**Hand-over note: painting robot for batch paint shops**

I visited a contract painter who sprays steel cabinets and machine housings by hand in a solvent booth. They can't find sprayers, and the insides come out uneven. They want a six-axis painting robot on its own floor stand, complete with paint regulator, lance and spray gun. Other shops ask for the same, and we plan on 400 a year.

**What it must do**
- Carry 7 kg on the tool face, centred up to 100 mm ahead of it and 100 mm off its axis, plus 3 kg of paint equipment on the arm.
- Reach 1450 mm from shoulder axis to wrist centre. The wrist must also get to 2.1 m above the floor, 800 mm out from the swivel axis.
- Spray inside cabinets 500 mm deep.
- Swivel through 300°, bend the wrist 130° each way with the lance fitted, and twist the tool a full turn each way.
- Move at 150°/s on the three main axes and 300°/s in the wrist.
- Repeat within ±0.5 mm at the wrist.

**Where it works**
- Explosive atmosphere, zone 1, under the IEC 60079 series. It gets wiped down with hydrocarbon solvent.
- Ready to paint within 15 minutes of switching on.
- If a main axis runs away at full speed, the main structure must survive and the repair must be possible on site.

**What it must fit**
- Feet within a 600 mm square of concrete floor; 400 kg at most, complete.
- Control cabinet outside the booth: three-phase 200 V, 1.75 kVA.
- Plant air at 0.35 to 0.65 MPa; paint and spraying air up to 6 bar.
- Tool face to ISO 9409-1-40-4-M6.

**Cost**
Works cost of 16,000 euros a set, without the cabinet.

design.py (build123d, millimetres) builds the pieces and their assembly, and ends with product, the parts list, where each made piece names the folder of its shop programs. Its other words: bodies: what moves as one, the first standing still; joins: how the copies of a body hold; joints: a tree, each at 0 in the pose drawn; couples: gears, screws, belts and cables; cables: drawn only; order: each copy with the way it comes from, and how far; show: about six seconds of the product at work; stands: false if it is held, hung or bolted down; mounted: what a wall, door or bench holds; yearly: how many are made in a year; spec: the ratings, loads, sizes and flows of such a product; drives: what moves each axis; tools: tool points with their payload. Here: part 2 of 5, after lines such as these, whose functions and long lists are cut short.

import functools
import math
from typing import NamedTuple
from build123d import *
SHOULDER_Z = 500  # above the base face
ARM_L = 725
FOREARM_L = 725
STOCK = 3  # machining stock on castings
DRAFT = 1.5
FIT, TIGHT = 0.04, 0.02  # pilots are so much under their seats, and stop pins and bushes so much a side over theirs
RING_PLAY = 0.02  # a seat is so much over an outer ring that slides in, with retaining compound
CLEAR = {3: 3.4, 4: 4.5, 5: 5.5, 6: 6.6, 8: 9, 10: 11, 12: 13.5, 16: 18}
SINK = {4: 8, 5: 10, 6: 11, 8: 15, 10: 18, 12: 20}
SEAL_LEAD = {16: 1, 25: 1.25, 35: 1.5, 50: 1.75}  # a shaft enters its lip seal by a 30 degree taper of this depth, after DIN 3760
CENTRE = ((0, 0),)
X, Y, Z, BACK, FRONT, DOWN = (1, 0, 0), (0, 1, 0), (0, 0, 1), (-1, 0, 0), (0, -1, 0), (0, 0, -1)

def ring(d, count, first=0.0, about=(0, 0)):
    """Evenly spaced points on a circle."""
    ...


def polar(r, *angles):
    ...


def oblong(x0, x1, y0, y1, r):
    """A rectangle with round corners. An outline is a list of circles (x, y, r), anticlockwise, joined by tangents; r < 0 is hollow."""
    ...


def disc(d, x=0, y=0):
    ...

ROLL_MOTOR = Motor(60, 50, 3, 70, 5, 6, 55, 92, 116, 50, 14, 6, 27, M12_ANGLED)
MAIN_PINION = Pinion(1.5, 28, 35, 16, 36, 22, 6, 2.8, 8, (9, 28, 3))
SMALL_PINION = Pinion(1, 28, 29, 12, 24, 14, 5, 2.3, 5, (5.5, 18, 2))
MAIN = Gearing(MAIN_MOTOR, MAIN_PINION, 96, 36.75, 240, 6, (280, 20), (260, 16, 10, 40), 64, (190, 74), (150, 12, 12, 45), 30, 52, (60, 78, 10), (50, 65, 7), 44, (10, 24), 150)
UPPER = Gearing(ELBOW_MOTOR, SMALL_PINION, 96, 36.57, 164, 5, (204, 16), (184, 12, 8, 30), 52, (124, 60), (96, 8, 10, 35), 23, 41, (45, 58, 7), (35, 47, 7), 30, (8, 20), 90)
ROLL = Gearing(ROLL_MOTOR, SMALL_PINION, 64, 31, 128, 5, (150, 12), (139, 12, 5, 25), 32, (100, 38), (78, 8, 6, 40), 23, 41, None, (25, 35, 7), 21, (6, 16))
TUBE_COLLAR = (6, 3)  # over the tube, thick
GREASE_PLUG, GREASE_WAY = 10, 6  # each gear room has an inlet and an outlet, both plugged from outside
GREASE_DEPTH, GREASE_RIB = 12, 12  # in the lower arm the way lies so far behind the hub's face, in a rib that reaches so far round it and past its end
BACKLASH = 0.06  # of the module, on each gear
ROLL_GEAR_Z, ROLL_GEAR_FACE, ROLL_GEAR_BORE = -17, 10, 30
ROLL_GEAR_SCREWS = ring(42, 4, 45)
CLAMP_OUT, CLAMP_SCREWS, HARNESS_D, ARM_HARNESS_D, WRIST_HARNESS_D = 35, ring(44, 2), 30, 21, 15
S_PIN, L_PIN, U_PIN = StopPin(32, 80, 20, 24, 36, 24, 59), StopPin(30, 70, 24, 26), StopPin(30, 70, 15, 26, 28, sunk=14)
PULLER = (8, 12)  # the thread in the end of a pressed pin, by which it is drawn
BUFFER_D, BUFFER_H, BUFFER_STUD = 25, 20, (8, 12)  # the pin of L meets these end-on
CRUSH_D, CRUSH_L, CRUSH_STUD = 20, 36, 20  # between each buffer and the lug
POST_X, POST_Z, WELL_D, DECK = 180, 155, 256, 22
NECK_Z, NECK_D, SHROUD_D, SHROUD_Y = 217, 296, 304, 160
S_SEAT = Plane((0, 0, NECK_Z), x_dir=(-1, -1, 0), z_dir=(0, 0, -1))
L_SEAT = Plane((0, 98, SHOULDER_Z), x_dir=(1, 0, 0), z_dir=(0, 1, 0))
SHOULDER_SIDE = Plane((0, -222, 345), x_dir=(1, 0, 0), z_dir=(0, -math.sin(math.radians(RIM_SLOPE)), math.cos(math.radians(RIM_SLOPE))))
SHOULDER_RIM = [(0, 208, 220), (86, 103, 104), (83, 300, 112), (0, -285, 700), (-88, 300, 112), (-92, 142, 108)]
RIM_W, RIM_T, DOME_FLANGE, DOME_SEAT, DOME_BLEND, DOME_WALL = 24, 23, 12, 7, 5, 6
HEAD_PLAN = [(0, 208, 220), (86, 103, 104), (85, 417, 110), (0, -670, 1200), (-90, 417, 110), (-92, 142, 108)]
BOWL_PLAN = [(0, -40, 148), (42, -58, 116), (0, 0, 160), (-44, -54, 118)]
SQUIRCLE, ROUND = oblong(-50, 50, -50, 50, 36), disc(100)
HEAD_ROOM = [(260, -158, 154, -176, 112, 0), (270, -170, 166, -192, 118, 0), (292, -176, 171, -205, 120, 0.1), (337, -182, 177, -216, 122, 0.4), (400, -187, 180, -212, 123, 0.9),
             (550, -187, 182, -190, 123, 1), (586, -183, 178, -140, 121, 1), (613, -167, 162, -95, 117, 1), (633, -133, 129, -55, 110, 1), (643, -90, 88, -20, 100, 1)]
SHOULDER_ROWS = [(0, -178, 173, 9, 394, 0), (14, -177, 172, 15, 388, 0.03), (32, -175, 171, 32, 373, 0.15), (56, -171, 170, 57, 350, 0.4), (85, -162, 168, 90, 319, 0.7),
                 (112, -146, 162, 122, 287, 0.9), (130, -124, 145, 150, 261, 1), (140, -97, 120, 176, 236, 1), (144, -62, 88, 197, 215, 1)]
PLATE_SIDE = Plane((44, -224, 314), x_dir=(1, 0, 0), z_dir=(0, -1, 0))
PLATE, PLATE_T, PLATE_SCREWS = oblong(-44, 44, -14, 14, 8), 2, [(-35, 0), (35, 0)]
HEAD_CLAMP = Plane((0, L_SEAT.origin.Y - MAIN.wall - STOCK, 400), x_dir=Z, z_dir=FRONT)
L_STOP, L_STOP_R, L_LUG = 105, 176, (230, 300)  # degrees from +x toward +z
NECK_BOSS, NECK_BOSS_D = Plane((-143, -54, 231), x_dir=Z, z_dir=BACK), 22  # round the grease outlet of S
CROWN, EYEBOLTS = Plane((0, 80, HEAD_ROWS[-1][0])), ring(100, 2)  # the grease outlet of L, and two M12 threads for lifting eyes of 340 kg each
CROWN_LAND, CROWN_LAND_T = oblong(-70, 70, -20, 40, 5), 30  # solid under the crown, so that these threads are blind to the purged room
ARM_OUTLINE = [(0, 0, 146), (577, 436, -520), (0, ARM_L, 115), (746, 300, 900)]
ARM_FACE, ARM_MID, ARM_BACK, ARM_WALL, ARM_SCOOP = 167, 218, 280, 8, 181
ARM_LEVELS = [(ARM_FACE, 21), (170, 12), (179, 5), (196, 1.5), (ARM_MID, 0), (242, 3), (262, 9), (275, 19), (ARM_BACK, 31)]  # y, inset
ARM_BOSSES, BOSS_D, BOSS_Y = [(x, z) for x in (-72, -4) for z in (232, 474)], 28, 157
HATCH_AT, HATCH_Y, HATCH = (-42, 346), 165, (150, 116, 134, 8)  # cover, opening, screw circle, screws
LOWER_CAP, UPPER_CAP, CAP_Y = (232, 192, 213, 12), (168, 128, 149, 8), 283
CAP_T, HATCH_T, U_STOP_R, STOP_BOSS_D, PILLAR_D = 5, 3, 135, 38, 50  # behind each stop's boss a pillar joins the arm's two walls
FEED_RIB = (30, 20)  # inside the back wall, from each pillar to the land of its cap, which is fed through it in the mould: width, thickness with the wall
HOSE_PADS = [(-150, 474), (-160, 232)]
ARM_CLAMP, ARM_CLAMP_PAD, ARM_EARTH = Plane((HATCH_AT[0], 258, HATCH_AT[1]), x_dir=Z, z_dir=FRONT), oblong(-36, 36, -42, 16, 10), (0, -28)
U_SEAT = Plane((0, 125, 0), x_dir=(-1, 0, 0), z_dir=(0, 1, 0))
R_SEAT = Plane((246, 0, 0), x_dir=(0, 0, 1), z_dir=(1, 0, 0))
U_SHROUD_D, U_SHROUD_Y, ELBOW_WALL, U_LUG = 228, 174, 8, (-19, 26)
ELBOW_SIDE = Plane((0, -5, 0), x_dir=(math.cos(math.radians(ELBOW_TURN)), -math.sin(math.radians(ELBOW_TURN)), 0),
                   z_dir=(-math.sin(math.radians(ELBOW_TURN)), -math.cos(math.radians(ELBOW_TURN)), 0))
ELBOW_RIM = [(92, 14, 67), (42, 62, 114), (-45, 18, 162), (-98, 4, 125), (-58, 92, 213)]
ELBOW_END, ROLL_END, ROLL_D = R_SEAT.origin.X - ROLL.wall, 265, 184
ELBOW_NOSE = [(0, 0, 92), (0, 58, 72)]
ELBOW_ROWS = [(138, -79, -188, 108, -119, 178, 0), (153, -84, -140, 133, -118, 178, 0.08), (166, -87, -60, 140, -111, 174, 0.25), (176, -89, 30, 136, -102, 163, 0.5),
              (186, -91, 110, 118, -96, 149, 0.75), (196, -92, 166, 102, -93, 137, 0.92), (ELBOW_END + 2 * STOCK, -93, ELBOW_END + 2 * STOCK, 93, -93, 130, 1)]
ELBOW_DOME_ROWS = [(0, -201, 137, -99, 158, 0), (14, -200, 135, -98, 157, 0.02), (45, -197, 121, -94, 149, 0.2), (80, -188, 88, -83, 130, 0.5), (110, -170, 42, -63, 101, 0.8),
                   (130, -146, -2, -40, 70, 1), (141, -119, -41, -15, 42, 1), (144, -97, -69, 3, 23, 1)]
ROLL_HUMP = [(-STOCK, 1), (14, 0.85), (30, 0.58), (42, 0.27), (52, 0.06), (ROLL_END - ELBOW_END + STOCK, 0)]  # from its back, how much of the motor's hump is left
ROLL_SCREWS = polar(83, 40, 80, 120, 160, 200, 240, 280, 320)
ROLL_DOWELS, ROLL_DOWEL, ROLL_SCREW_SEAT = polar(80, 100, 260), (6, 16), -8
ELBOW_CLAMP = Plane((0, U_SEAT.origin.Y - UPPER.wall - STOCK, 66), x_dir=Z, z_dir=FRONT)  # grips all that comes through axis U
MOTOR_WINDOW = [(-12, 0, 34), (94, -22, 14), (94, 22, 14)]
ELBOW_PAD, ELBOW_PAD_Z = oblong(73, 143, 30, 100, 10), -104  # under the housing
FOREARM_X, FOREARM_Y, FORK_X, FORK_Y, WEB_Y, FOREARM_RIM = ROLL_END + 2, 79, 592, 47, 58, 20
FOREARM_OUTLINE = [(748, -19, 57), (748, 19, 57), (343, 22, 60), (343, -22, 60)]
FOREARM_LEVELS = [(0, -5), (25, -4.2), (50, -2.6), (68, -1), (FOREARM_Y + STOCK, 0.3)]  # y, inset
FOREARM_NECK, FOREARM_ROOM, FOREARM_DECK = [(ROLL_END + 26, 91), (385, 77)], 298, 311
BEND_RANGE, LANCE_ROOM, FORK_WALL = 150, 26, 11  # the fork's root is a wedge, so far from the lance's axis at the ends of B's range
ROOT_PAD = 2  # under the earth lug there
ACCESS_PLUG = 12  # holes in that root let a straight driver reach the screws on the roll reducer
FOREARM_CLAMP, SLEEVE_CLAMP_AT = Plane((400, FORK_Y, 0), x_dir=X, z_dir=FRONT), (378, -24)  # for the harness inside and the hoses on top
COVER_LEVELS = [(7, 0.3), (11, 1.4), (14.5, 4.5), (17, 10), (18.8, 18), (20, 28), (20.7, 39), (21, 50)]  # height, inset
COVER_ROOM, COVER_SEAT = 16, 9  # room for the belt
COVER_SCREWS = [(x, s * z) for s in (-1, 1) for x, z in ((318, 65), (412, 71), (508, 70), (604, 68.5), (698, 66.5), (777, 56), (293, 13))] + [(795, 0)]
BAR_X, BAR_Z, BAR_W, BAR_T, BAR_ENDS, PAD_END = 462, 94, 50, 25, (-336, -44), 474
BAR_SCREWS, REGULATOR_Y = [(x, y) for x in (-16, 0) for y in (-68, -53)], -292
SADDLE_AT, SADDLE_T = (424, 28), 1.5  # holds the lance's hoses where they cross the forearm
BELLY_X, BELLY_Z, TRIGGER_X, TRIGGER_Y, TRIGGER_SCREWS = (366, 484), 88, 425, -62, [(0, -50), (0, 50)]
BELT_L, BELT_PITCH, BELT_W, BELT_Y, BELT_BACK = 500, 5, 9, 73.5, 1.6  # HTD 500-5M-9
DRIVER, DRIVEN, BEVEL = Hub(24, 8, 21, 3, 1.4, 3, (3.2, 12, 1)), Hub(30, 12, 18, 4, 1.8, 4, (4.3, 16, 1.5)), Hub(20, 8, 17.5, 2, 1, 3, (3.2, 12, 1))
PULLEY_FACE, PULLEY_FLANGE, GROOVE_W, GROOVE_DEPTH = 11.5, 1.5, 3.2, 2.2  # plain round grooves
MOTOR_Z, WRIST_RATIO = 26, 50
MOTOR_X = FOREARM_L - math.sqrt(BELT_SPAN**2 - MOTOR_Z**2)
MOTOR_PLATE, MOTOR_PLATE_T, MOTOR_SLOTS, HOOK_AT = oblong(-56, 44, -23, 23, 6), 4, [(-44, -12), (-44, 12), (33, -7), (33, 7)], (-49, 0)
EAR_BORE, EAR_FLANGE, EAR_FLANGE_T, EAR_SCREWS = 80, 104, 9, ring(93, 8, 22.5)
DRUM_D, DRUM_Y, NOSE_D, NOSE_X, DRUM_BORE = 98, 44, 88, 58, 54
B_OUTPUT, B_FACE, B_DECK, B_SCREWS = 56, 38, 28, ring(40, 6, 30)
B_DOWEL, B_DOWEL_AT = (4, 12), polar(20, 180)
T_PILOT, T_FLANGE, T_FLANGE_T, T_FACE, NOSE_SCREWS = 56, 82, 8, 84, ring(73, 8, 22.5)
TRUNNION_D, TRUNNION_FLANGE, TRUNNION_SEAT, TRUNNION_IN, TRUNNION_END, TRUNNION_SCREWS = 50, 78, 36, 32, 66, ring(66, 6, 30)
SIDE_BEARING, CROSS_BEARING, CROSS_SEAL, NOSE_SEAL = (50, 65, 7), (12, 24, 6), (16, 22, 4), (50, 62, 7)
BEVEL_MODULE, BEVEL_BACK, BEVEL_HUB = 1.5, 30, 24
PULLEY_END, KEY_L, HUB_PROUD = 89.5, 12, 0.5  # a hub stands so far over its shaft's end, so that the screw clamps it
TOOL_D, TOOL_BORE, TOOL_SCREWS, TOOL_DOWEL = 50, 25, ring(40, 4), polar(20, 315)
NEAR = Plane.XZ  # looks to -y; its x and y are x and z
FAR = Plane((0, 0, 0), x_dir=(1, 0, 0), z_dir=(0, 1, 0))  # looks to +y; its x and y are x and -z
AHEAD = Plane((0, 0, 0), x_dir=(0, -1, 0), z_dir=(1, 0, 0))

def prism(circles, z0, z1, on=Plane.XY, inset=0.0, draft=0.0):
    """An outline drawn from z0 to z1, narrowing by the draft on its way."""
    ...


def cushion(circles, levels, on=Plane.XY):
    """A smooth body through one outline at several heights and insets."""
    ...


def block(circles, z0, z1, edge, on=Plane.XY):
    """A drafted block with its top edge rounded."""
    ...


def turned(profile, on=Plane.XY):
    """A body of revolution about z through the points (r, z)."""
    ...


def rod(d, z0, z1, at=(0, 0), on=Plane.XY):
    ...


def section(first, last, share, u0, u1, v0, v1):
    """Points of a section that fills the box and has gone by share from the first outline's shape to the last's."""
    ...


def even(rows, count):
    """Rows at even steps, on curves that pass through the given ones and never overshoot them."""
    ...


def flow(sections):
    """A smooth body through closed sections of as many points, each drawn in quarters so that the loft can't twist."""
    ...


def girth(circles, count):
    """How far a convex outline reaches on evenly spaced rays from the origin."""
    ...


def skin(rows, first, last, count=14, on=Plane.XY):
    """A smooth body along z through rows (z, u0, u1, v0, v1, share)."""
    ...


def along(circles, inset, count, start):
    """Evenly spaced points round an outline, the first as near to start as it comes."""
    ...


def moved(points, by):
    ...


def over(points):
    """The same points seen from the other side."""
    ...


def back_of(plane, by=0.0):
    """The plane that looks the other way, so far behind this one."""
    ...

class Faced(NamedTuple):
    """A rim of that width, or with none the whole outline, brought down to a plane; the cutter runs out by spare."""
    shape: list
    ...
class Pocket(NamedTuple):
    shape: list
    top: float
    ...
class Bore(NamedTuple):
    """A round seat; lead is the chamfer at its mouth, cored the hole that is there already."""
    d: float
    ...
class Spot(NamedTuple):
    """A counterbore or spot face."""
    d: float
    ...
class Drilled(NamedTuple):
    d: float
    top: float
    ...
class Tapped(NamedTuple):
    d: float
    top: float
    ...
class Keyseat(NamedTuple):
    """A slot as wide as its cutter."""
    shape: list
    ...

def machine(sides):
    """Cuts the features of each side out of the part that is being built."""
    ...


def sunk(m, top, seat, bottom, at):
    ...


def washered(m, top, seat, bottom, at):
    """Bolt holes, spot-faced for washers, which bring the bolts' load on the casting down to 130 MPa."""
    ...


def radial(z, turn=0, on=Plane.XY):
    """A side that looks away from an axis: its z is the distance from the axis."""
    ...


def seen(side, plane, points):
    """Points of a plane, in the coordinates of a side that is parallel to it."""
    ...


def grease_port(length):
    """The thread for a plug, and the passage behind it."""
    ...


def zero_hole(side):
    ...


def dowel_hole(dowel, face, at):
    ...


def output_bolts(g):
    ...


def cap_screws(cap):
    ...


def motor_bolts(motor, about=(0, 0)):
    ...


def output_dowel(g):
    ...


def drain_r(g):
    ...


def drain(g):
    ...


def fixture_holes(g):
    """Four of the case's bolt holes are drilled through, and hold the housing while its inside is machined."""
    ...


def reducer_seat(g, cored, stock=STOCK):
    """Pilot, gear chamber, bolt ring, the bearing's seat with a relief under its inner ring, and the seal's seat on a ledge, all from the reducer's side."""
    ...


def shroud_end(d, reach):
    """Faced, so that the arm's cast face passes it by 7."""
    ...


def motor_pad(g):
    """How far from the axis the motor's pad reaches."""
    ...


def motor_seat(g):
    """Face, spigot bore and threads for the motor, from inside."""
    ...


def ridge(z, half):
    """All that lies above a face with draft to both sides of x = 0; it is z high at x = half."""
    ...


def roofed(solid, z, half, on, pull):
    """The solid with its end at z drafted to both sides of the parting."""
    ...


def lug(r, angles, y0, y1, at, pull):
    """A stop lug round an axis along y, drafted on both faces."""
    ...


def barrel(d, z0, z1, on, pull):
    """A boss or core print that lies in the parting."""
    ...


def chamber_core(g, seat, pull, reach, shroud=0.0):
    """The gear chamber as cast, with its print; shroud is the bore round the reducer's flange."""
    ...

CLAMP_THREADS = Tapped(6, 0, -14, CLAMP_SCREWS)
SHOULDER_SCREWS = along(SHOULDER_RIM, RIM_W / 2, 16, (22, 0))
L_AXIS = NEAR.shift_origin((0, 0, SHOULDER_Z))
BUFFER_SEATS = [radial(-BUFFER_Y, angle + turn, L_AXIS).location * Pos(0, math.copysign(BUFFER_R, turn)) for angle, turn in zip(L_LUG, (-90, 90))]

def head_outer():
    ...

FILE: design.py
@functools.cache
def head_core():
    wall = -MAIN.wall - STOCK
    with BuildPart() as part:
        add(skin(HEAD_ROOM, BOWL_PLAN, HEAD_PLAN, 22))
        add(prism(oblong(-400, 400, -400, 800, 10), -RIM_T, 400, SHOULDER_SIDE), mode=Mode.SUBTRACT)
        add(prism(SHOULDER_RIM, -RIM_T - 2, 40, SHOULDER_SIDE, RIM_W))
        add(SHOULDER_SIDE * ridge(30, 200), mode=Mode.SUBTRACT)
        for seat, d in ((S_SEAT, NECK_D), (L_SEAT, SHROUD_D)):
            add([rod(d - 4, wall, 80, on=seat), prism(oblong(0, motor_pad(MAIN), -66, 66, 12), wall, wall + 22, seat)], mode=Mode.SUBTRACT)
        add(prism(CROWN_LAND, -CROWN_LAND_T, 0, CROWN), mode=Mode.SUBTRACT)
        add(chamber_core(MAIN, S_SEAT, X, 36))
        add(chamber_core(MAIN, L_SEAT, X, 100, MAIN.flange[0] + 8))
    return part.part


HEAD_SIDES = {
    "neck": (S_SEAT, [Faced(disc(NECK_D), 8, 0, 36), *reducer_seat(MAIN, 49), fixture_holes(MAIN)]),
    "shoulder": (L_SEAT, [shroud_end(SHROUD_D, SHROUD_Y - L_SEAT.origin.Y), Bore(MAIN.flange[0] + 4, STOCK + 1, 0, cored=MAIN.body - 12), *reducer_seat(MAIN, 49), fixture_holes(MAIN)]),
    "rim": (SHOULDER_SIDE, [Faced(SHOULDER_RIM, 8, 0, RIM_W + 4), Tapped(6, 0, -14, SHOULDER_SCREWS)]),
    "floor": (back_of(S_SEAT, MAIN.wall), motor_seat(MAIN)),
    "wall": (back_of(L_SEAT, MAIN.wall), motor_seat(MAIN)),
    "plate": (PLATE_SIDE, [Pocket(oblong(-48, 48, -18, 18, 11), STOCK + 2, 0), Tapped(4, 0, -8, PLATE_SCREWS)]),
    "clamp": (HEAD_CLAMP, [CLAMP_THREADS]),
    "crown": (CROWN, [Spot(32, 2, -3, EYEBOLTS), Tapped(12, -3, -25, EYEBOLTS), grease_port(CROWN.origin.Z - SHOULDER_Z - MAIN.body / 2 + 4)]),
    "grease": (NECK_BOSS, [grease_port(45)]),
    "zero S": zero_hole(radial(NECK_Z + 12, 90).offset(NECK_D / 2)),
    "zero L": zero_hole(radial(12 - SHROUD_Y, 180, L_AXIS).offset(SHROUD_D / 2 - 0.5)),
    **{f"buffer {k}": (Plane(seat), [Tapped(BUFFER_STUD[0], 0, -BUFFER_STUD[1] - 2)]) for k, seat in enumerate(BUFFER_SEATS, 1)},
}


def make_head():
    with BuildPart() as part:
        add(head_outer())
        add(head_core(), mode=Mode.SUBTRACT)
        machine(HEAD_SIDES)
    return part.part


def dome_outer(rim, rows, last):
    """A dome on its flange; the rim's face is z = 0."""
    with BuildPart() as part:
        add(block(rim, -STOCK, DOME_FLANGE, 5))
        add(skin(rows, rim, last, 18))
        flange = min(part.faces().filter_by(Plane.XY), key=lambda face: abs(face.center().Z - DOME_FLANGE))
        fillet(flange.inner_wires()[0].edges(), DOME_BLEND)
    return part.part


def dome_core(rim, rows, last):
    """The same loft, smaller by the wall, on its print."""
    u, v, high = (rows[0][1] + rows[0][2]) / 2, (rows[0][3] + rows[0][4]) / 2, rows[-1][0]
    across, up, out = 1 - DOME_WALL / (rows[0][2] - u), 1 - 1.3 * DOME_WALL / (rows[0][4] - v), 1 - DOME_WALL / high
    room = [(z * out or -STOCK, u + (u0 - u) * across, u + (u1 - u) * across, v + (v0 - v) * up, v + (v1 - v) * up, share) for z, u0, u1, v0, v1, share in rows]
    with BuildPart() as part:
        add(skin(room, rim, last, 18))
        add(prism(rim, -STOCK, -40, inset=RIM_W - 2, draft=5))
    return part.part


def dome_sides(rim, screws):
    """The rim's face, the screw holes, and threads beside three of them to jack the dome off its gasket."""
    jack = [min(along(rim, RIM_W / 2, 80, screw)[1:3], key=lambda p: abs(math.dist(p, screw) - 16)) for screw in (screws[0], screws[len(screws) // 2], screws[-4])]
    return {"face": (back_of(Plane.XY), [Faced([(x, -y, r) for x, y, r in rim[::-1]], 8, 0, RIM_W + 8), Drilled(CLEAR[6], 0, -DOME_FLANGE - 1, over(screws)), Tapped(6, 0, -DOME_FLANGE - 2, over(jack))]),
            "outside": (Plane.XY, [Spot(SINK[6], DOME_FLANGE + 2, DOME_SEAT, screws)])}


SHOULDER_DOME, ELBOW_DOME = (SHOULDER_RIM, SHOULDER_ROWS, SQUIRCLE), (ELBOW_RIM, ELBOW_DOME_ROWS, ROUND)
ELBOW_SCREWS = along(ELBOW_RIM, RIM_W / 2, 11, (-212, 8))
SHOULDER_DOME_SIDES, ELBOW_DOME_SIDES = dome_sides(SHOULDER_RIM, SHOULDER_SCREWS), dome_sides(ELBOW_RIM, ELBOW_SCREWS)


def make_shoulder_dome():
    with BuildPart() as part:
        add(dome_outer(*SHOULDER_DOME))
        add(dome_core(*SHOULDER_DOME), mode=Mode.SUBTRACT)
        machine(SHOULDER_DOME_SIDES)
    return part.part


def make_elbow_dome():
    with BuildPart() as part:
        add(dome_outer(*ELBOW_DOME))
        add(dome_core(*ELBOW_DOME), mode=Mode.SUBTRACT)
        machine(ELBOW_DOME_SIDES)
    return part.part


TOP_AT = (0, ARM_L)
L_FACE, U_FACE = L_SEAT.origin.Y + MAIN.output[1], U_SEAT.origin.Y + UPPER.output[1]
L_DECK, U_DECK = L_FACE + DECK, U_FACE + 18
L_STOP_AT, U_STOP_AT = polar(L_STOP_R, L_STOP)[0], (0, ARM_L - U_STOP_R)
L_PAD, U_PAD = ARM_FACE - 2, ARM_SCOOP - 2
L_HUB, U_HUB = FAR, Plane((0, 0, ARM_L), x_dir=U_SEAT.x_dir, z_dir=Y)
STOPS = [(L_PIN, L_STOP_AT, L_PAD), (U_PIN, U_STOP_AT, U_PAD)]
FEED_WAYS = [(L_STOP_AT, polar(LOWER_CAP[0] / 2, L_STOP)[0]), (U_STOP_AT, (0, ARM_L - UPPER_CAP[0] / 2))]
# From each hub a rib takes the grease way to a boss on the arm's edge
L_PORT, U_PORT = (radial(face + GREASE_DEPTH, g.drain, hub).offset(end[2] + 2) for g, hub, face, end in ((MAIN, L_HUB, L_FACE, ARM_OUTLINE[0]), (UPPER, U_HUB, U_FACE, ARM_OUTLINE[2])))
ARM_PORTS = {"L": (L_PORT, ARM_OUTLINE[0][2] + 2 - drain_r(MAIN)), "U": (U_PORT, ARM_OUTLINE[2][2] + 2 - drain_r(UPPER))}
ARM_ZEROS = {"L": radial(ARM_MID, 180, L_HUB).offset(ARM_OUTLINE[0][2]), "U": radial(ARM_MID, UPPER.drain, U_HUB).offset(ARM_OUTLINE[2][2] + 2)}


def scoop(deeper):
    """The hollow in the arm's face in which the elbow housing swings."""
    return Pos(0, 0, ARM_L) * turned([(0, 100), (300, 100), (300, ARM_FACE - 6 + deeper), (175, ARM_SCOOP + deeper), (0, ARM_SCOOP + deeper)], FAR)


def hose_pad(x, z):
    return Plane((x, ARM_MID, z), x_dir=(0, 0, 1), z_dir=(-1, 0, 0))


@functools.cache
def arm_outer():
    with BuildPart() as part:
        add(cushion(ARM_OUTLINE, [(-y, inset) for y, inset in ARM_LEVELS], NEAR))
        add(scoop(0), mode=Mode.SUBTRACT)
        for d, at, y in ((MAIN.output[0] + 24, (0, 0), L_PAD), (UPPER.output[0] + 22, TOP_AT, U_PAD), (HATCH[0] + 4, HATCH_AT, HATCH_Y), *((STOP_BOSS_D, p, pad) for _, p, pad in STOPS),
                         *((BOSS_D + 2, p, BOSS_Y) for p in ARM_BOSSES)):
            add(prism(disc(d, *at), -ARM_SCOOP - 6, 2 - y, NEAR, draft=2))
        for cap, z in ((LOWER_CAP, 0), (UPPER_CAP, ARM_L)):
            add(prism(disc(cap[0] + 4, 0, -z), ARM_BACK - 10, CAP_Y + STOCK, FAR, draft=4))
        for pad in HOSE_PADS:
            add(prism([(*p, 13) for p in CLAMP_SCREWS], -24, 0, hose_pad(*pad)))
        for port, _ in ARM_PORTS.values():
            add(prism([(0, 0, 10), (ARM_MID - port.origin.Y, 0, 12)], -12, 0, port))
    return part.part


@functools.cache
def arm_core():
    depth = ARM_BACK - ARM_FACE
    levels = [(-(ARM_FACE + ARM_WALL + (y - ARM_FACE) * (1 - 2 * ARM_WALL / depth)), inset * 0.85 + ARM_WALL) for y, inset in ARM_LEVELS]
    with BuildPart() as part:
        add(cushion(ARM_OUTLINE, levels, NEAR))
        add(scoop(ARM_WALL), mode=Mode.SUBTRACT)
        for d, at, y in ((MAIN.output[0] + 20, (0, 0), L_DECK + 2), (UPPER.output[0] + 18, TOP_AT, U_DECK + 2), (HATCH[0] + 2, HATCH_AT, 182), *((BOSS_D, p, 187) for p in ARM_BOSSES)):
            add(prism(disc(d, *at), -ARM_FACE, -y, NEAR, draft=3), mode=Mode.SUBTRACT)
        for cap, z in ((LOWER_CAP, 0), (UPPER_CAP, ARM_L)):
            add(prism(disc(cap[0], 0, -z), ARM_BACK, ARM_BACK - 15, FAR, draft=4), mode=Mode.SUBTRACT)
            add(prism(disc(cap[1] + 2, 0, -z), ARM_BACK - 25, CAP_Y + 35, FAR, draft=2))
        for pad in HOSE_PADS:
            add(prism([(*p, 12) for p in CLAMP_SCREWS], -23, 0, hose_pad(*pad)), mode=Mode.SUBTRACT)
        add(prism(ARM_CLAMP_PAD, ARM_CLAMP.origin.Y - ARM_BACK, 0, ARM_CLAMP, draft=3), mode=Mode.SUBTRACT)
        add([prism(disc(PILLAR_D, *p), -ARM_FACE, -ARM_BACK, NEAR, draft=2) for _, p, _ in STOPS], mode=Mode.SUBTRACT)
        for ends in FEED_WAYS:
            add(prism([(*p, FEED_RIB[0] / 2) for p in ends], -ARM_BACK, FEED_RIB[1] - ARM_BACK, NEAR, draft=3), mode=Mode.SUBTRACT)
        add([prism(oblong(-20, GREASE_RIB, -GREASE_RIB, GREASE_RIB, 5), -length - GREASE_RIB, 0, port) for port, length in ARM_PORTS.values()], mode=Mode.SUBTRACT)
        add([rod(16, -16, 0, on=side) for side in ARM_ZEROS.values()], mode=Mode.SUBTRACT)
        add(prism(disc(HATCH[1] + 2, *HATCH_AT), -200, 30 - HATCH_Y, NEAR, draft=2))
    return part.part


def hub_face(g, hub, pad, face):
    """The seat of a reducer's output, with the dowel's hole and the grease way."""
    at = seen(NEAR, hub, CENTRE)
    return [Faced(disc(g.output[0] + 26, *at[0]), 4 - pad, -pad, 16, 2), Bore(g.output[0], 4 - pad, -face, at), Bore(g.output[0], -pad, -face, at, 1, g.output[0] - 1),
            dowel_hole(g.dowel, -face, seen(NEAR, hub, output_dowel(g))), Drilled(GREASE_PLUG + 1, -face, -face - GREASE_DEPTH - 3, seen(NEAR, hub, drain(g)))]


def cap_face(cap, at, y, thread):
    return [Faced(disc(cap[0] + 4, *at), y + STOCK + 1, y, 26, 2), Tapped(thread, y, y - 2 * thread - 2, moved(cap_screws(cap), at))]


HUB_BOLTS = [washered(g.output_bolts[2], deck + 7, deck, face, seen(FAR, hub, output_bolts(g))) for g, hub, face, deck in ((MAIN, L_HUB, L_FACE, L_DECK), (UPPER, U_HUB, U_FACE, U_DECK))]
ARM_SIDES = {
    "face": (NEAR, [*hub_face(MAIN, L_HUB, L_PAD, L_FACE), *hub_face(UPPER, U_HUB, U_PAD, U_FACE), *cap_face(HATCH, HATCH_AT, -HATCH_Y, 4),
                    Spot(32, 4 - BOSS_Y, -BOSS_Y, ARM_BOSSES), Tapped(8, -BOSS_Y, -BOSS_Y - 18, ARM_BOSSES),
                    *(f for pin, at, y in STOPS for f in (Spot(STOP_BOSS_D + 2, 4 - y, -y, [at]), Bore(pin.shank, -y, -y - pin.depth, [at], fine=True)))]),
    "back": (FAR, [*cap_face(LOWER_CAP, (0, 0), CAP_Y, 5), *cap_face(UPPER_CAP, (0, -ARM_L), CAP_Y, 5), Pocket(oblong(-45, 45, 144, 170, 11), ARM_MID + 45, ARM_MID - 40),
                   *(spot_face for _, spot_face in HUB_BOLTS)]),
    "cable holes": (NEAR, [Bore(MAIN.tube_bore, -L_FACE, -L_DECK - 4, lead=1), Bore(UPPER.tube_bore, -U_FACE, -U_DECK - 4, [TOP_AT], 1)]),
    "bolts": (FAR, [hole._replace(top=spot_face.floor) for hole, spot_face in HUB_BOLTS]),
    **{f"pad {k}": (hose_pad(*pad), [CLAMP_THREADS]) for k, pad in enumerate(HOSE_PADS, 1)},
    "pad inside": (ARM_CLAMP, [CLAMP_THREADS._replace(at=[*CLAMP_SCREWS, ARM_EARTH])]),
    **{f"grease {axis}": (port, [grease_port(length)]) for axis, (port, length) in ARM_PORTS.items()},
    **{f"zero {axis}": zero_hole(side) for axis, side in ARM_ZEROS.items()},
}


def make_lower_arm():
    with BuildPart() as part:
        add(arm_outer())
        add(arm_core(), mode=Mode.SUBTRACT)
        machine(ARM_SIDES)
    return part.part


NOSE_SIDE = R_SEAT.offset(-ROLL.wall)
ELBOW_PORT = radial(-14, 270, U_SEAT).offset(U_SHROUD_D / 2)  # the grease inlet of U


def horn(wall):
    """The elbow housing's body: upright sections that fan round from the dome's rim to the roll housing."""
    sections = []
    for ax, ay, bx, by, z0, z1, share in even(ELBOW_ROWS, 12):
        near, far = Vector(ax, ay + wall), Vector(bx, by - 1.2 * wall)
        sections.append([far + (near - far) * u + Vector(0, 0, z) for u, z in section(ELBOW_RIM, ELBOW_NOSE, share, 0, 1, z0 + wall, z1 - wall)])
    return flow(sections)

@functools.cache
def elbow_outer():
    with BuildPart() as part:
        add(prism(ELBOW_RIM, 3 - RIM_T, 12, ELBOW_SIDE))
        add(ELBOW_SIDE * Rot(0, 0, 90) * ridge(2, 180), mode=Mode.SUBTRACT)
        add(roofed(horn(0), 2, 130, NOSE_SIDE, Z))
        add(barrel(U_SHROUD_D, -45, U_SHROUD_Y + 2 - U_SEAT.origin.Y, U_SEAT, Z))
        add(lug(U_STOP_R + 12, U_LUG, U_SEAT.origin.Y - 10, U_SHROUD_Y - 4, (0, 0, 0), Z))  # stop lug of axis U
        add(prism(ELBOW_PAD, -40, ELBOW_PAD_Z, draft=3))
    return part.part


@functools.cache
def elbow_core():
    with BuildPart() as part:
        add(horn(ELBOW_WALL))
        add(prism(oblong(-400, 400, -400, 400, 10), 3 - RIM_T, 300, ELBOW_SIDE), mode=Mode.SUBTRACT)
        add(prism(ELBOW_RIM, -RIM_T, 40, ELBOW_SIDE, RIM_W))
        add(ELBOW_SIDE * Rot(0, 0, 90) * ridge(30, 180), mode=Mode.SUBTRACT)
        add([rod(U_SHROUD_D - 4, -UPPER.wall - STOCK, 80, on=U_SEAT), rod(300, -24, 20, on=NOSE_SIDE)], mode=Mode.SUBTRACT)
        add(chamber_core(UPPER, U_SEAT, Z, 85, UPPER.flange[0] + 8))
        add(roofed(prism(MOTOR_WINDOW, -30, 40, NOSE_SIDE), 30, 100, NOSE_SIDE, Z))
    return part.part


ELBOW_SIDES = {
    "hub": (U_SEAT, [shroud_end(U_SHROUD_D, U_SHROUD_Y - U_SEAT.origin.Y), Bore(UPPER.flange[0] + 4, STOCK + 1, 0, cored=UPPER.body - 12), *reducer_seat(UPPER, 34), fixture_holes(UPPER)]),
    "rim": (ELBOW_SIDE, [Faced(ELBOW_RIM, 8, 0, RIM_W + 4, 4), Tapped(6, 0, -14, ELBOW_SCREWS)]),
    "nose": (NOSE_SIDE, [Faced(oblong(-95, 133, -95, 95, 20), 8, 0), Tapped(6, 0, -15, ROLL_SCREWS), Drilled(6, 0, -10, ROLL_DOWELS, True)]),
    "wall": (back_of(U_SEAT, UPPER.wall), motor_seat(UPPER)),
    "clamp": (ELBOW_CLAMP, [CLAMP_THREADS]),
    "grease": (ELBOW_PORT, [grease_port((U_SHROUD_D - UPPER.body) / 2 + 4)]),
    "zero": zero_hole(radial(U_SHROUD_Y - U_SEAT.origin.Y - 12, UPPER.drain, U_SEAT).offset(U_SHROUD_D / 2 - 0.5)),
}


def make_elbow_housing():
    with BuildPart() as part:
        add(elbow_outer())
        add(elbow_core(), mode=Mode.SUBTRACT)
        machine(ELBOW_SIDES)
    return part.part


ROLL_FRONT, ROLL_BACK = ROLL_END - R_SEAT.origin.X, back_of(Plane.XY, ROLL.wall)
ROLL_PORTS = [radial(-14.5, turn).offset(ROLL_D / 2) for turn in (180, 270)]  # grease inlet and outlet


@functools.cache
def roll_casting():
    """In the roll reducer's coordinates."""
    with BuildPart() as part:
        rays, hump = ring(2, 48), [r - ROLL_D / 2 for r in girth([(y, x, r) for x, y, r in ELBOW_NOSE], 48)]
        rows = [(z - ROLL.wall, ROLL_D / 2 + 1 - z * math.tan(math.radians(DRAFT)), share) for z, share in even(ROLL_HUMP, 9)]
        add(flow([[(x * (r + share * out), y * (r + share * out), z) for (x, y), out in zip(rays, hump)] for z, r, share in rows]))
        add(turned([(0, STOCK - ROLL.chamber), (54, STOCK - ROLL.chamber), (57, 6 - ROLL.chamber), (58, STOCK), (70, STOCK), (72, 5), (73, 30), (0, 30)]), mode=Mode.SUBTRACT)
    return part.part


ROLL_SIDES = {
    "back": (ROLL_BACK, [Faced(oblong(-95, 133, -95, 95, 20), 8, 0), Drilled(CLEAR[6], 0, -ROLL.wall - ROLL_SCREW_SEAT - 1, ROLL_SCREWS)]),
    "rim": (Plane.XY, [Faced(disc(ROLL_D), ROLL_FRONT + STOCK + 1, ROLL_FRONT, 22), Bore(ROLL.flange[0] + 2, ROLL_FRONT, STOCK, lead=0.5, cored=136),
                       Spot(SINK[6], ROLL_FRONT, ROLL_SCREW_SEAT, ROLL_SCREWS)]),
    "front": (Plane.XY, [Bore(ROLL.flange[0] + 2, STOCK + 1, 0, cored=110), *reducer_seat(ROLL, 0, 0)]),
    "motor": (ROLL_BACK, [Bore(ROLL_MOTOR.spigot, 0, -ROLL_MOTOR.lip - 1, [(ROLL.offset, 0)], 1),
                          Tapped(ROLL_MOTOR.screw, 0, -12, motor_bolts(ROLL_MOTOR, (ROLL.offset, 0))), Drilled(6, 0, -10, ROLL_DOWELS, True)]),
    **{f"grease {k}": (port, [grease_port((ROLL_D - ROLL.body) / 2 + 4)]) for k, port in enumerate(ROLL_PORTS, 1)},
    "zero": zero_hole(radial(ROLL_FRONT - 9, 270).offset(ROLL_D / 2 - 0.5)),
}


def make_roll_housing():
    with BuildPart() as part:
        add(roll_casting())
        machine(ROLL_SIDES)
    return part.part


R_OUTPUT = back_of(R_SEAT.offset(ROLL.output[1]))
BELLY = Plane((TRIGGER_X, 0, -BELLY_Z), x_dir=(0, 1, 0), z_dir=(0, 0, -1))
FOREARM_MOUTH, R_DECK = R_OUTPUT.origin.X - FOREARM_X, FOREARM_DECK - R_OUTPUT.origin.X
PLATE_SEAT = oblong(MOTOR_X - 61, MOTOR_X + 49, -MOTOR_Z - 29, 29 - MOTOR_Z, 11)
PLATE_THREADS = moved(MOTOR_SLOTS, (MOTOR_X, -MOTOR_Z))
TOP_PAD, BAR_PAD = oblong(SLEEVE_CLAMP_AT[0] - 36, PAD_END + 1, -40, 40, 10), oblong(BAR_X - BAR_W / 2 - 2, PAD_END, 1 - FOREARM_Y, 10, 6)
FORK_ROOT = R_SEAT.offset(FORK_X - R_SEAT.origin.X)


def on_wedge(x, depth, r):
    """A circle whose centre lies at x, so deep under the upper face of the fork's root."""
    slope = math.radians(180 - BEND_RANGE)
    return x, (FOREARM_L - x) * math.tan(slope) - (LANCE_ROOM + depth) / math.cos(slope), r


def mirrored(upper):
    """An outline from its upper half."""
    return upper + [(x, -z, r) for x, z, r in upper[::-1]]


@functools.cache
def forearm_outer():
    levels = [(-y, inset) for y, inset in FOREARM_LEVELS[:0:-1]] + FOREARM_LEVELS
    with BuildPart() as part:
        add(cushion(FOREARM_OUTLINE, levels, NEAR))
        neck = turned([(0, FOREARM_X - 10), (FOREARM_NECK[0][1], FOREARM_X - 10), *((r, x) for x, r in FOREARM_NECK), (0, FOREARM_NECK[-1][0])], AHEAD)
        add(roofed(neck, FOREARM_MOUTH + 2, ROLL_D / 2, R_OUTPUT, Y))
        add(roofed(prism(TOP_PAD, 70, BAR_Z + 5, draft=5).fuse(prism(BAR_PAD, 70, BAR_Z + 5)), BAR_Z + 2, FOREARM_Y, Plane.XY, Y))
        add(roofed(prism(oblong(*BELLY_X, 1 - FOREARM_Y, 40, 10), -70, -BELLY_Z - 5, draft=5), 2, FOREARM_Y, BELLY, Y))
    return part.part


@functools.cache
def forearm_cores():
    """The room with its two side openings, the fork, and the mouth of the neck."""
    room = mirrored([on_wedge(FORK_X - FORK_WALL - 8, 16, 8), on_wedge(525, 28, 20), (FOREARM_ROOM + 52, 23, 52)])
    fork = mirrored([(821, 101, 14), on_wedge(490, -4, 4), on_wedge(FORK_X - 8, 8, -8)])
    with BuildPart() as part:
        add(prism(room, -FORK_Y, FORK_Y, NEAR))
        add(prism([(470, -46, 12), (470, 46, 12), (343, 22, 38), (343, -22, 38)], -FOREARM_Y, FOREARM_Y, NEAR))
        add(prism(oblong(MOTOR_X - 33, MOTOR_X + 25, -50, 50, 8), -FOREARM_Y, FOREARM_Y, NEAR))
        add(rod(2 * ROLL_D, FOREARM_X, FOREARM_DECK + STOCK, on=AHEAD), mode=Mode.SUBTRACT)
        for side in (NEAR, FAR):
            add(prism(FOREARM_OUTLINE, WEB_Y + 2, FOREARM_Y + 30, side, FOREARM_RIM - 1, DRAFT))
            add(prism(oblong(460, MOTOR_X + 36, 4, 50, 8), FORK_Y - 2, FOREARM_Y, side))  # room for the other motor's plugs
        add(rod(EAR_BORE - 8, -FOREARM_Y, FOREARM_Y, (FOREARM_L, 0), NEAR))
        add(cushion(fork, [(-FORK_Y, 1.5), (0, 0), (FORK_Y, 1.5)], NEAR))
        add(prism(oblong(-9, 22, -7, 7, 6), -2, ROOT_PAD, FORK_ROOT, draft=5), mode=Mode.SUBTRACT)
        add(prism(oblong(FOREARM_ROOM, 490, -13, 13, 2), FORK_Y, WEB_Y + 2, FAR), mode=Mode.SUBTRACT)  # a bar across the far opening carries the harness's clamp
    return part.part, barrel(124, 7, 55, R_OUTPUT, Y)


EAR_AT = [(FOREARM_L, 0)]
FOREARM_FLANK = [Faced(FOREARM_OUTLINE[2:], ROLL_D / 2, FOREARM_Y + STOCK + 1, FOREARM_RIM + 2, 1.5), Faced(FOREARM_OUTLINE, FOREARM_Y + STOCK + 1, FOREARM_Y, FOREARM_RIM + 2, 1.5),
                 Bore(EAR_FLANGE + 2, WEB_Y + 3, WEB_Y, EAR_AT, cored=EAR_BORE - 8), Bore(EAR_BORE - 0.6, WEB_Y, FORK_Y - 2, EAR_AT, 1.3, EAR_BORE - 8),
                 Pocket(oblong(FOREARM_DECK, FOREARM_DECK + 28, -53, 53, 11), WEB_Y + 3, -1),  # the seat of the washers on the roll reducer's screws
                 Tapped(5, FOREARM_Y, FOREARM_Y - 12, COVER_SCREWS), Tapped(5, WEB_Y, FORK_Y - 2, moved(EAR_SCREWS, *EAR_AT))]
FOREARM_SIDES = {
    "far": (FAR, FOREARM_FLANK),
    "near": (NEAR, [*FOREARM_FLANK, Bore(EAR_BORE, WEB_Y, -WEB_Y - 1, EAR_AT, cored=EAR_BORE - 0.6, fine=True)]),
    **{f"{name} seat": (side, [Pocket(PLATE_SEAT, WEB_Y + 3, WEB_Y), Tapped(5, WEB_Y, FORK_Y - 2, PLATE_THREADS)]) for name, side in (("far", FAR), ("near", NEAR))},
    "neck": (R_OUTPUT, [Faced(disc(ROLL_D), FOREARM_MOUTH + 8, FOREARM_MOUTH, 32), Bore(ROLL.body + 4, FOREARM_MOUTH, 4, lead=1), Bore(ROLL.output[0], 4, 0, lead=1),
                        Bore(ROLL.tube_bore, 0, -R_DECK - STOCK - 1, lead=0.5), Drilled(CLEAR[ROLL.output_bolts[2]], 0, -R_DECK - STOCK - 1, output_bolts(ROLL)), dowel_hole(ROLL.dowel, 0, output_dowel(ROLL))]),
    "pad": (Plane.XY.offset(BAR_Z), [Faced(oblong(SLEEVE_CLAMP_AT[0] - 36, PAD_END, -FOREARM_Y, 40, 10), STOCK + 1, 0),
                                     Tapped(6, 0, -14, moved(BAR_SCREWS, (BAR_X, 0)) + moved(CLAMP_SCREWS, SLEEVE_CLAMP_AT) + moved(CLAMP_SCREWS, SADDLE_AT))]),
    "belly": (BELLY, [Faced(oblong(-FOREARM_Y, 42, BELLY_X[0] - TRIGGER_X, BELLY_X[1] - TRIGGER_X, 10), STOCK + 1, 0, spare=8),
                      Tapped(4, 0, -8, moved(TRIGGER_SCREWS, (TRIGGER_Y, 0)))]),
    "root": (FORK_ROOT, [Tapped(ACCESS_PLUG, 2, -FORK_WALL - 5, output_bolts(ROLL)), Tapped(6, ROOT_PAD, -FORK_WALL - 3)]),
    "clamp": (FOREARM_CLAMP, [CLAMP_THREADS._replace(floor=FORK_Y - WEB_Y - 5)]),
    "zero R": zero_hole(radial(FOREARM_X + 8 - R_SEAT.origin.X, 270, R_SEAT).offset(FOREARM_NECK[0][1])),
    "zero B": zero_hole(Plane((FOREARM_L, FORK_Y + 8, 78))),
}


def make_forearm():
    with BuildPart() as part:
        add(forearm_outer())
        add(forearm_cores(), mode=Mode.SUBTRACT)
        machine(FOREARM_SIDES)
    return part.part


@functools.cache
def cover_outer():
    with BuildPart() as part:
        add(prism(FOREARM_OUTLINE, -2, COVER_LEVELS[0][0], draft=math.degrees(math.atan(COVER_LEVELS[0][1] / (COVER_LEVELS[0][0] + 2)))))
        add(cushion(FOREARM_OUTLINE, even(COVER_LEVELS, 16)))
    return part.part


@functools.cache
def cover_core():
    with BuildPart() as part:
        add(cushion(FOREARM_OUTLINE, [(-2, FOREARM_RIM - 0.8), (4, FOREARM_RIM), (10, FOREARM_RIM + 1.5), (14, FOREARM_RIM + 6), (15.4, FOREARM_RIM + 12), (COVER_ROOM, FOREARM_RIM + 18)]))
        add(prism(FOREARM_OUTLINE, -2, -25, inset=FOREARM_RIM - 2, draft=5))
    return part.part


COVER_SIDES = {"face": (back_of(Plane.XY), [Faced(FOREARM_OUTLINE, 8, 0, FOREARM_RIM + 2), Drilled(CLEAR[5], 0, -COVER_SEAT - 1, COVER_SCREWS)]),
               "outside": (Plane.XY, [Spot(SINK[5], 20, COVER_SEAT, COVER_SCREWS)])}


def make_forearm_cover():
    with BuildPart() as part:
        add(cover_outer())
        add(cover_core(), mode=Mode.SUBTRACT)
        machine(COVER_SIDES)
    return part.part


@functools.cache
def wrist_outer():
    with BuildPart() as part:
        add([barrel(DRUM_D, 0, DRUM_Y + 2, side, Z) for side in (NEAR, FAR)])
        add(barrel(NOSE_D - 1, 0, NOSE_X + 2, AHEAD, Z))
    return part.part


@functools.cache
def wrist_core():
    with BuildPart() as part:
        add(barrel(DRUM_BORE - 6, 3 - B_DECK, DRUM_Y + 25, NEAR, Z))
        add(barrel(38, 0, NOSE_X + 25, AHEAD, Z))
    return part.part


WRIST_PORTS, WRIST_BACK = [side.offset(DRUM_D / 2) for side in (Plane.XY, back_of(Plane.XY))], back_of(AHEAD, DRUM_D / 2 - 2)
WRIST_SIDES = {
    "near": (NEAR, [Faced(disc(DRUM_D), DRUM_Y + 5, DRUM_Y, 26), Bore(TRUNNION_FLANGE + 0.4, DRUM_Y, TRUNNION_SEAT, lead=0.5, cored=46),
                    Bore(DRUM_BORE, TRUNNION_SEAT, -B_DECK, lead=0.5), Tapped(4, TRUNNION_SEAT, TRUNNION_SEAT - 10, TRUNNION_SCREWS)]),
    "far": (FAR, [Faced(disc(DRUM_D), DRUM_Y + 5, DRUM_Y), Bore(B_OUTPUT, DRUM_Y, B_FACE, lead=0.5), Drilled(CLEAR[5], B_FACE, B_DECK - 1, B_SCREWS),
                  Drilled(GREASE_WAY, B_FACE, B_DECK - 1), dowel_hole(B_DOWEL, B_FACE, B_DOWEL_AT)]),
    "nose": (AHEAD, [Faced(disc(NOSE_D), NOSE_X + 8, NOSE_X, 26), Bore(T_PILOT, NOSE_X, NOSE_X - 13, lead=0.5, cored=36), Tapped(4, NOSE_X, NOSE_X - 11, NOSE_SCREWS)]),
    "back": (WRIST_BACK, [Spot(40, 4, 0), Tapped(6, 0, -11)]),
    **{f"grease {k}": (port, [grease_port((DRUM_D - DRUM_BORE) / 2 + 2)]) for k, port in enumerate(WRIST_PORTS, 1)},
    "zero": zero_hole(Plane((0, DRUM_Y - 8, DRUM_D / 2))),
}


def make_wrist_housing():
    with BuildPart() as part:
        add(wrist_outer())
        add(wrist_core(), mode=Mode.SUBTRACT)
        machine(WRIST_SIDES)
    return part.part


# ================================================================ turned pieces
class Lathe(NamedTuple):
    """Outer and inner line of a turned piece, as (radius, z) with z rising."""
    outer: list
    inner: list = ()

    def solid(self):
        inner = list(self.inner) or [(0, self.outer[0][1]), (0, self.outer[-1][1])]
        return turned(self.outer + inner[::-1])


def stepped(steps, end, lead=0.5, inside=False):
    """A line of steps (diameter, from z), with a chamfer at both ends."""
    lead, line = -lead if inside else lead, []
    for (d, z0), z1 in zip(steps, [z for _, z in steps[1:]] + [end]):
        line += [(d / 2, z0), (d / 2, z1)]
    (r0, z0), (r1, z1) = line[0], line[-1]
    return [(r0 - lead, z0), (r0, z0 + abs(lead)), *line[1:-1], (r1, z1 - abs(lead)), (r1 - lead, z1)]


def seal_lead(d, z, way=1):
    """The taper at the end z of a shaft that runs on along way, in the order of rising z."""
    depth = SEAL_LEAD[round(d)]
    return [(d / 2 - depth, z), (d / 2, z + way * round(depth * math.sqrt(3), 1))][::way]


def toothed(module, teeth, z0, z1):
    """An involute wheel of 20 degrees, with a tooth on +x."""
    pitch, angle = module * teeth / 2, math.radians(20)
    base, root, tip = pitch * math.cos(angle), pitch - 1.25 * module, pitch + module
    involute = lambda r: math.tan(a := math.acos(min(base / r, 1))) - a
    half = lambda r: (math.pi / 2 - BACKLASH) / teeth + involute(pitch) - involute(r)
    edges, step = [], math.tau / teeth
    for k in range(teeth):
        at = lambda r, way, k=k: (r * math.cos(k * step + way * half(r)), r * math.sin(k * step + way * half(r)), z0)
        edges += [Edge.make_three_point_arc(at(root, -1), at(pitch, -1), at(tip, -1)), Edge.make_line(at(tip, -1), at(tip, 1)),
                  Edge.make_three_point_arc(at(tip, 1), at(pitch, 1), at(root, 1)), Edge.make_line(at(root, 1), at(root, -1, k + 1))]
    return Solid.extrude(Face(Wire(edges)), (0, 0, z1 - z0))


def washer_seat(p):
    return p.length - p.screw - p.washer[2]


def pinion_blank(p):
    return Lathe(stepped([(p.hub, 0), (p.module * (p.teeth + 2), p.length - p.face)], p.length), stepped([(p.bore, 0), (p.washer[1] + 2, washer_seat(p))], p.length, inside=True))


def cut_teeth(module, teeth, z0, z1):
    """Cuts the teeth into the part that is being built."""
    add(rod(module * (teeth + 4), z0, z1).cut(toothed(module + 1e-4, teeth, z0, z1)), mode=Mode.SUBTRACT)


def cut_keyway(hub, z=0.0):
    """Cuts a keyway after DIN 6885 into the part that is being built."""
    add(Solid.make_box(hub.bore / 2 + hub.key_depth, hub.key, hub.length, Plane((0, -hub.key / 2, z))), mode=Mode.SUBTRACT)


def pinion(p):
    with BuildPart() as part:
        add(pinion_blank(p).solid())
        cut_teeth(p.module, p.teeth, p.length - p.face, p.length)
        cut_keyway(p)
    return part.part


def make_main_pinion():
    return pinion(MAIN_PINION)


def make_small_pinion():
    return pinion(SMALL_PINION)


ROLL_GEAR = Lathe(stepped([(SMALL_PINION.module * (ROLL.teeth + 2), 0)], ROLL_GEAR_FACE), stepped([(ROLL_GEAR_BORE, 0)], ROLL_GEAR_FACE, inside=True))
ROLL_GEAR_SIDES = {"holes": (Plane.XY, [Drilled(CLEAR[4], ROLL_GEAR_FACE, -1, ROLL_GEAR_SCREWS)])}


def make_roll_gear():
    with BuildPart() as part:
        add(ROLL_GEAR.solid())
        cut_teeth(SMALL_PINION.module, ROLL.teeth, 0, ROLL_GEAR_FACE)
        machine(ROLL_GEAR_SIDES)
    return part.part


def cable_tube(g):
    """Guards the harness from the gears; bonded into the reducer's output up to its collar, which keeps the grease in, and sealed in the motor's wall."""
    outer = stepped([(g.seal[0] - FIT, -g.wall), (g.seal[0] + TUBE_COLLAR[0], g.output[1] - TUBE_COLLAR[1])], g.output[1], 0.6)
    bore = [stepped([(g.tube_bore, -g.wall)], g.output[1], lead, inside=True) for lead in (0.3, 0.6)]
    return Lathe(seal_lead(g.seal[0] - FIT, -g.wall) + outer[2:], bore[0][:2] + bore[1][2:])


def revolved(lathe, sides=None):
    with BuildPart() as part:
        add(lathe.solid())
        machine(sides or {})
    return part.part


def make_main_tube():
    return revolved(cable_tube(MAIN))


def make_elbow_tube():
    return revolved(cable_tube(UPPER))


def make_roll_tube():
    return revolved(cable_tube(ROLL))


def stop_pin(pin):
    """Its shank is 0.04 over its seat, and a slow taper starts it there."""
    shank, neck = pin.shank / 2 + TIGHT, pin.neck / 2
    return Lathe([(shank - 0.5, -pin.depth), (shank, 3 - pin.depth), (shank, -pin.sunk), (neck + 1, -pin.sunk), (neck, 2 - pin.sunk), (neck, pin.out - 1), (neck - 1, pin.out)])


POST_R = (S_PIN.shank - FIT) / 2  # it slides into its seat, so the iron has no stress from a fit, and a bent one lifts out
STOP_POST = Lathe([(POST_R - 1, -S_PIN.depth), (POST_R, 1 - S_PIN.depth), (POST_R, 0), (S_PIN.stem / 2, 5), (S_PIN.stem / 2, S_PIN.rise), (S_PIN.neck / 2, S_PIN.rise),
                   (S_PIN.neck / 2, S_PIN.rise + S_PIN.out - 1), (S_PIN.neck / 2 - 1, S_PIN.rise + S_PIN.out)])
CRUSH_SLEEVE = Lathe(stepped([(CRUSH_D, 0)], CRUSH_L))
CRUSH_SIDES = {end: (side, [Tapped(BUFFER_STUD[0], 0, -BUFFER_STUD[1] - 2, further=5)]) for end, side in (("lug end", back_of(Plane.XY)), ("buffer end", Plane.XY.offset(CRUSH_L)))}


def puller_thread(pin):
    return {"end": (Plane.XY.offset(pin.out), [Tapped(PULLER[0], 0, -PULLER[1])])}


def make_stop_post():
    return revolved(STOP_POST)


def make_shoulder_stop_pin():
    return revolved(stop_pin(L_PIN), puller_thread(L_PIN))


def make_elbow_stop_pin():
    return revolved(stop_pin(U_PIN), puller_thread(U_PIN))


def make_crush_sleeve():
    return revolved(CRUSH_SLEEVE, CRUSH_SIDES)


def pulley_d(teeth):
    return round(teeth * BELT_PITCH / math.pi - 1.14, 2)


def pulley_blank(hub):
    d, face = pulley_d(hub.teeth), hub.length - PULLEY_FACE
    return Lathe(stepped([(hub.bore + 14, 0), (round(d) + 5, face - PULLEY_FLANGE), (d, face)], hub.length, 0.3), stepped([(hub.bore, 0)], hub.length, 0.3, inside=True))


def groove(teeth):
    r = pulley_d(teeth) / 2
    return [(r - GROOVE_DEPTH + GROOVE_W / 2, 0, GROOVE_W / 2), (r + 4, 0, GROOVE_W / 2 + 0.6)]


def pulley(hub):
    """For an HTD 5M belt; the flange lies on the hub's side."""
    with BuildPart() as part:
        add(pulley_blank(hub).solid())
        with PolarLocations(0, hub.teeth):
            add(prism(groove(hub.teeth), hub.length - PULLEY_FACE, hub.length + 1), mode=Mode.SUBTRACT)
        cut_keyway(hub)
    return part.part


def make_motor_pulley():
    return pulley(DRIVER)


def make_wrist_pulley():
    return pulley(DRIVEN)


def key_shape(hub, z):
    return [(z + way * (KEY_L - hub.key) / 2, 0, hub.key / 2) for way in (-1, 1)]


def key_floor(hub):
    return hub.bore / 2 - round(0.62 * hub.key, 1)


# The seal tracks of bearing spacer, trunnion and tool flange are hardened to 50 HRC or more and plunge-ground, free of lead, after DIN 3760.
TRUNNION_TRACK, TOOL_TRACK = TRUNNION_D + 0.01, TOOL_D - 0.02
# The pieces on the bend axis have z as the distance from the wrist centre.
CROSS_IN, CROSS_OUT, PULLEY_SEAT, BEVEL_TOE = TRUNNION_IN + CROSS_BEARING[2], TRUNNION_END - CROSS_BEARING[2], PULLEY_END - DRIVEN.length, BEVEL_BACK - BEVEL.length
CROSS_LEDGE, CROSS_KEYS = CROSS_IN + CROSS_SEAL[2] + 2, [(BEVEL, BEVEL_BACK - 8), (DRIVEN, PULLEY_SEAT + 8)]
SPACER = Lathe(stepped([(15.5, TRUNNION_END)], PULLEY_SEAT, 0.3), stepped([(CROSS_BEARING[0] + 0.2, TRUNNION_END)], PULLEY_SEAT, 0.3, inside=True))
BEARING_SPACER = Lathe(seal_lead(CROSS_SEAL[0], CROSS_IN) + seal_lead(CROSS_SEAL[0], CROSS_OUT, -1), stepped([(CROSS_BEARING[0] + FIT, CROSS_IN)], CROSS_OUT, 0.2, inside=True))
# Tight only in the bearing at its collar. The other bearing, both spacers and the pulley slide on, and the end screw clamps them all.
CROSS_JOURNAL = stepped([(BEVEL.bore - 0.02, BEVEL_TOE + HUB_PROUD), (15.5, BEVEL_BACK), (CROSS_BEARING[0] + TIGHT / 2, TRUNNION_IN)], CROSS_IN + 0.5)[:-1]
CROSS_SHAFT = Lathe(CROSS_JOURNAL + stepped([(CROSS_BEARING[0] - 0.02, CROSS_IN + 2)], PULLEY_END - HUB_PROUD)[1:])
CROSS_SHAFT_SIDES = {"keyseats": (radial(0), [Keyseat(key_shape(hub, z), hub.bore / 2, key_floor(hub)) for hub, z in CROSS_KEYS]),
                     "gear end": (back_of(Plane.XY, -BEVEL_TOE - HUB_PROUD), [Tapped(BEVEL.screw, 0, -2.5 * BEVEL.screw)]),
                     "pulley end": (Plane.XY.offset(PULLEY_END - HUB_PROUD), [Tapped(DRIVEN.screw, 0, -2.5 * DRIVEN.screw)])}
CROSS_SEAT = CROSS_BEARING[1] + RING_PLAY
CROSS_ROOM = 0.4  # the gear's bearing lies on its shoulder and places the shaft; the pulley's has this room, so that the end screw can't load the balls
TRUNNION = Lathe(stepped([(DRUM_BORE - FIT, TRUNNION_IN), (TRUNNION_FLANGE, TRUNNION_SEAT), (TRUNNION_TRACK, DRUM_Y)], TRUNNION_END)[:-2] + seal_lead(TRUNNION_TRACK, TRUNNION_END, -1),
                 stepped([(CROSS_SEAT, TRUNNION_IN), (CROSS_SEAL[1], CROSS_IN), (CROSS_SEAL[0] + 2, CROSS_LEDGE), (CROSS_SEAL[1], CROSS_OUT - 2), (CROSS_SEAT, CROSS_OUT - CROSS_ROOM)], TRUNNION_END, 0.3, inside=True))
TRUNNION_SIDES = {"holes": (Plane.XY, sunk(4, DRUM_Y, DRUM_Y - 4, TRUNNION_SEAT, TRUNNION_SCREWS))}
SIDE_BEARING_END = 63
BEARING_CAP = Lathe(stepped([(EAR_BORE - FIT, FORK_Y), (EAR_FLANGE, WEB_Y)], WEB_Y + EAR_FLANGE_T), stepped([(SIDE_BEARING[1] + RING_PLAY, FORK_Y), (60, SIDE_BEARING_END)], WEB_Y + EAR_FLANGE_T, inside=True))
BEARING_CAP_SIDES = {"holes": (Plane.XY, [Drilled(CLEAR[5], WEB_Y + EAR_FLANGE_T, WEB_Y - 1, EAR_SCREWS)])}
NOSE_END, NOSE_SEAT = T_FACE + 10, NOSE_X + 16
NOSE_CAP = Lathe([(NOSE_D / 2 - 0.5, NOSE_X + 0.5), (NOSE_D / 2, NOSE_X + 1), (NOSE_D / 2, NOSE_END - 7), (NOSE_D / 2 - 2, NOSE_END)],
                 stepped([(T_FLANGE + 0.1, NOSE_X + 0.5), (60, NOSE_X + T_FLANGE_T), (NOSE_SEAL[0] + 6, T_FACE - 1), (NOSE_SEAL[1], NOSE_END - NOSE_SEAL[2])], NOSE_END, 0.7, inside=True))
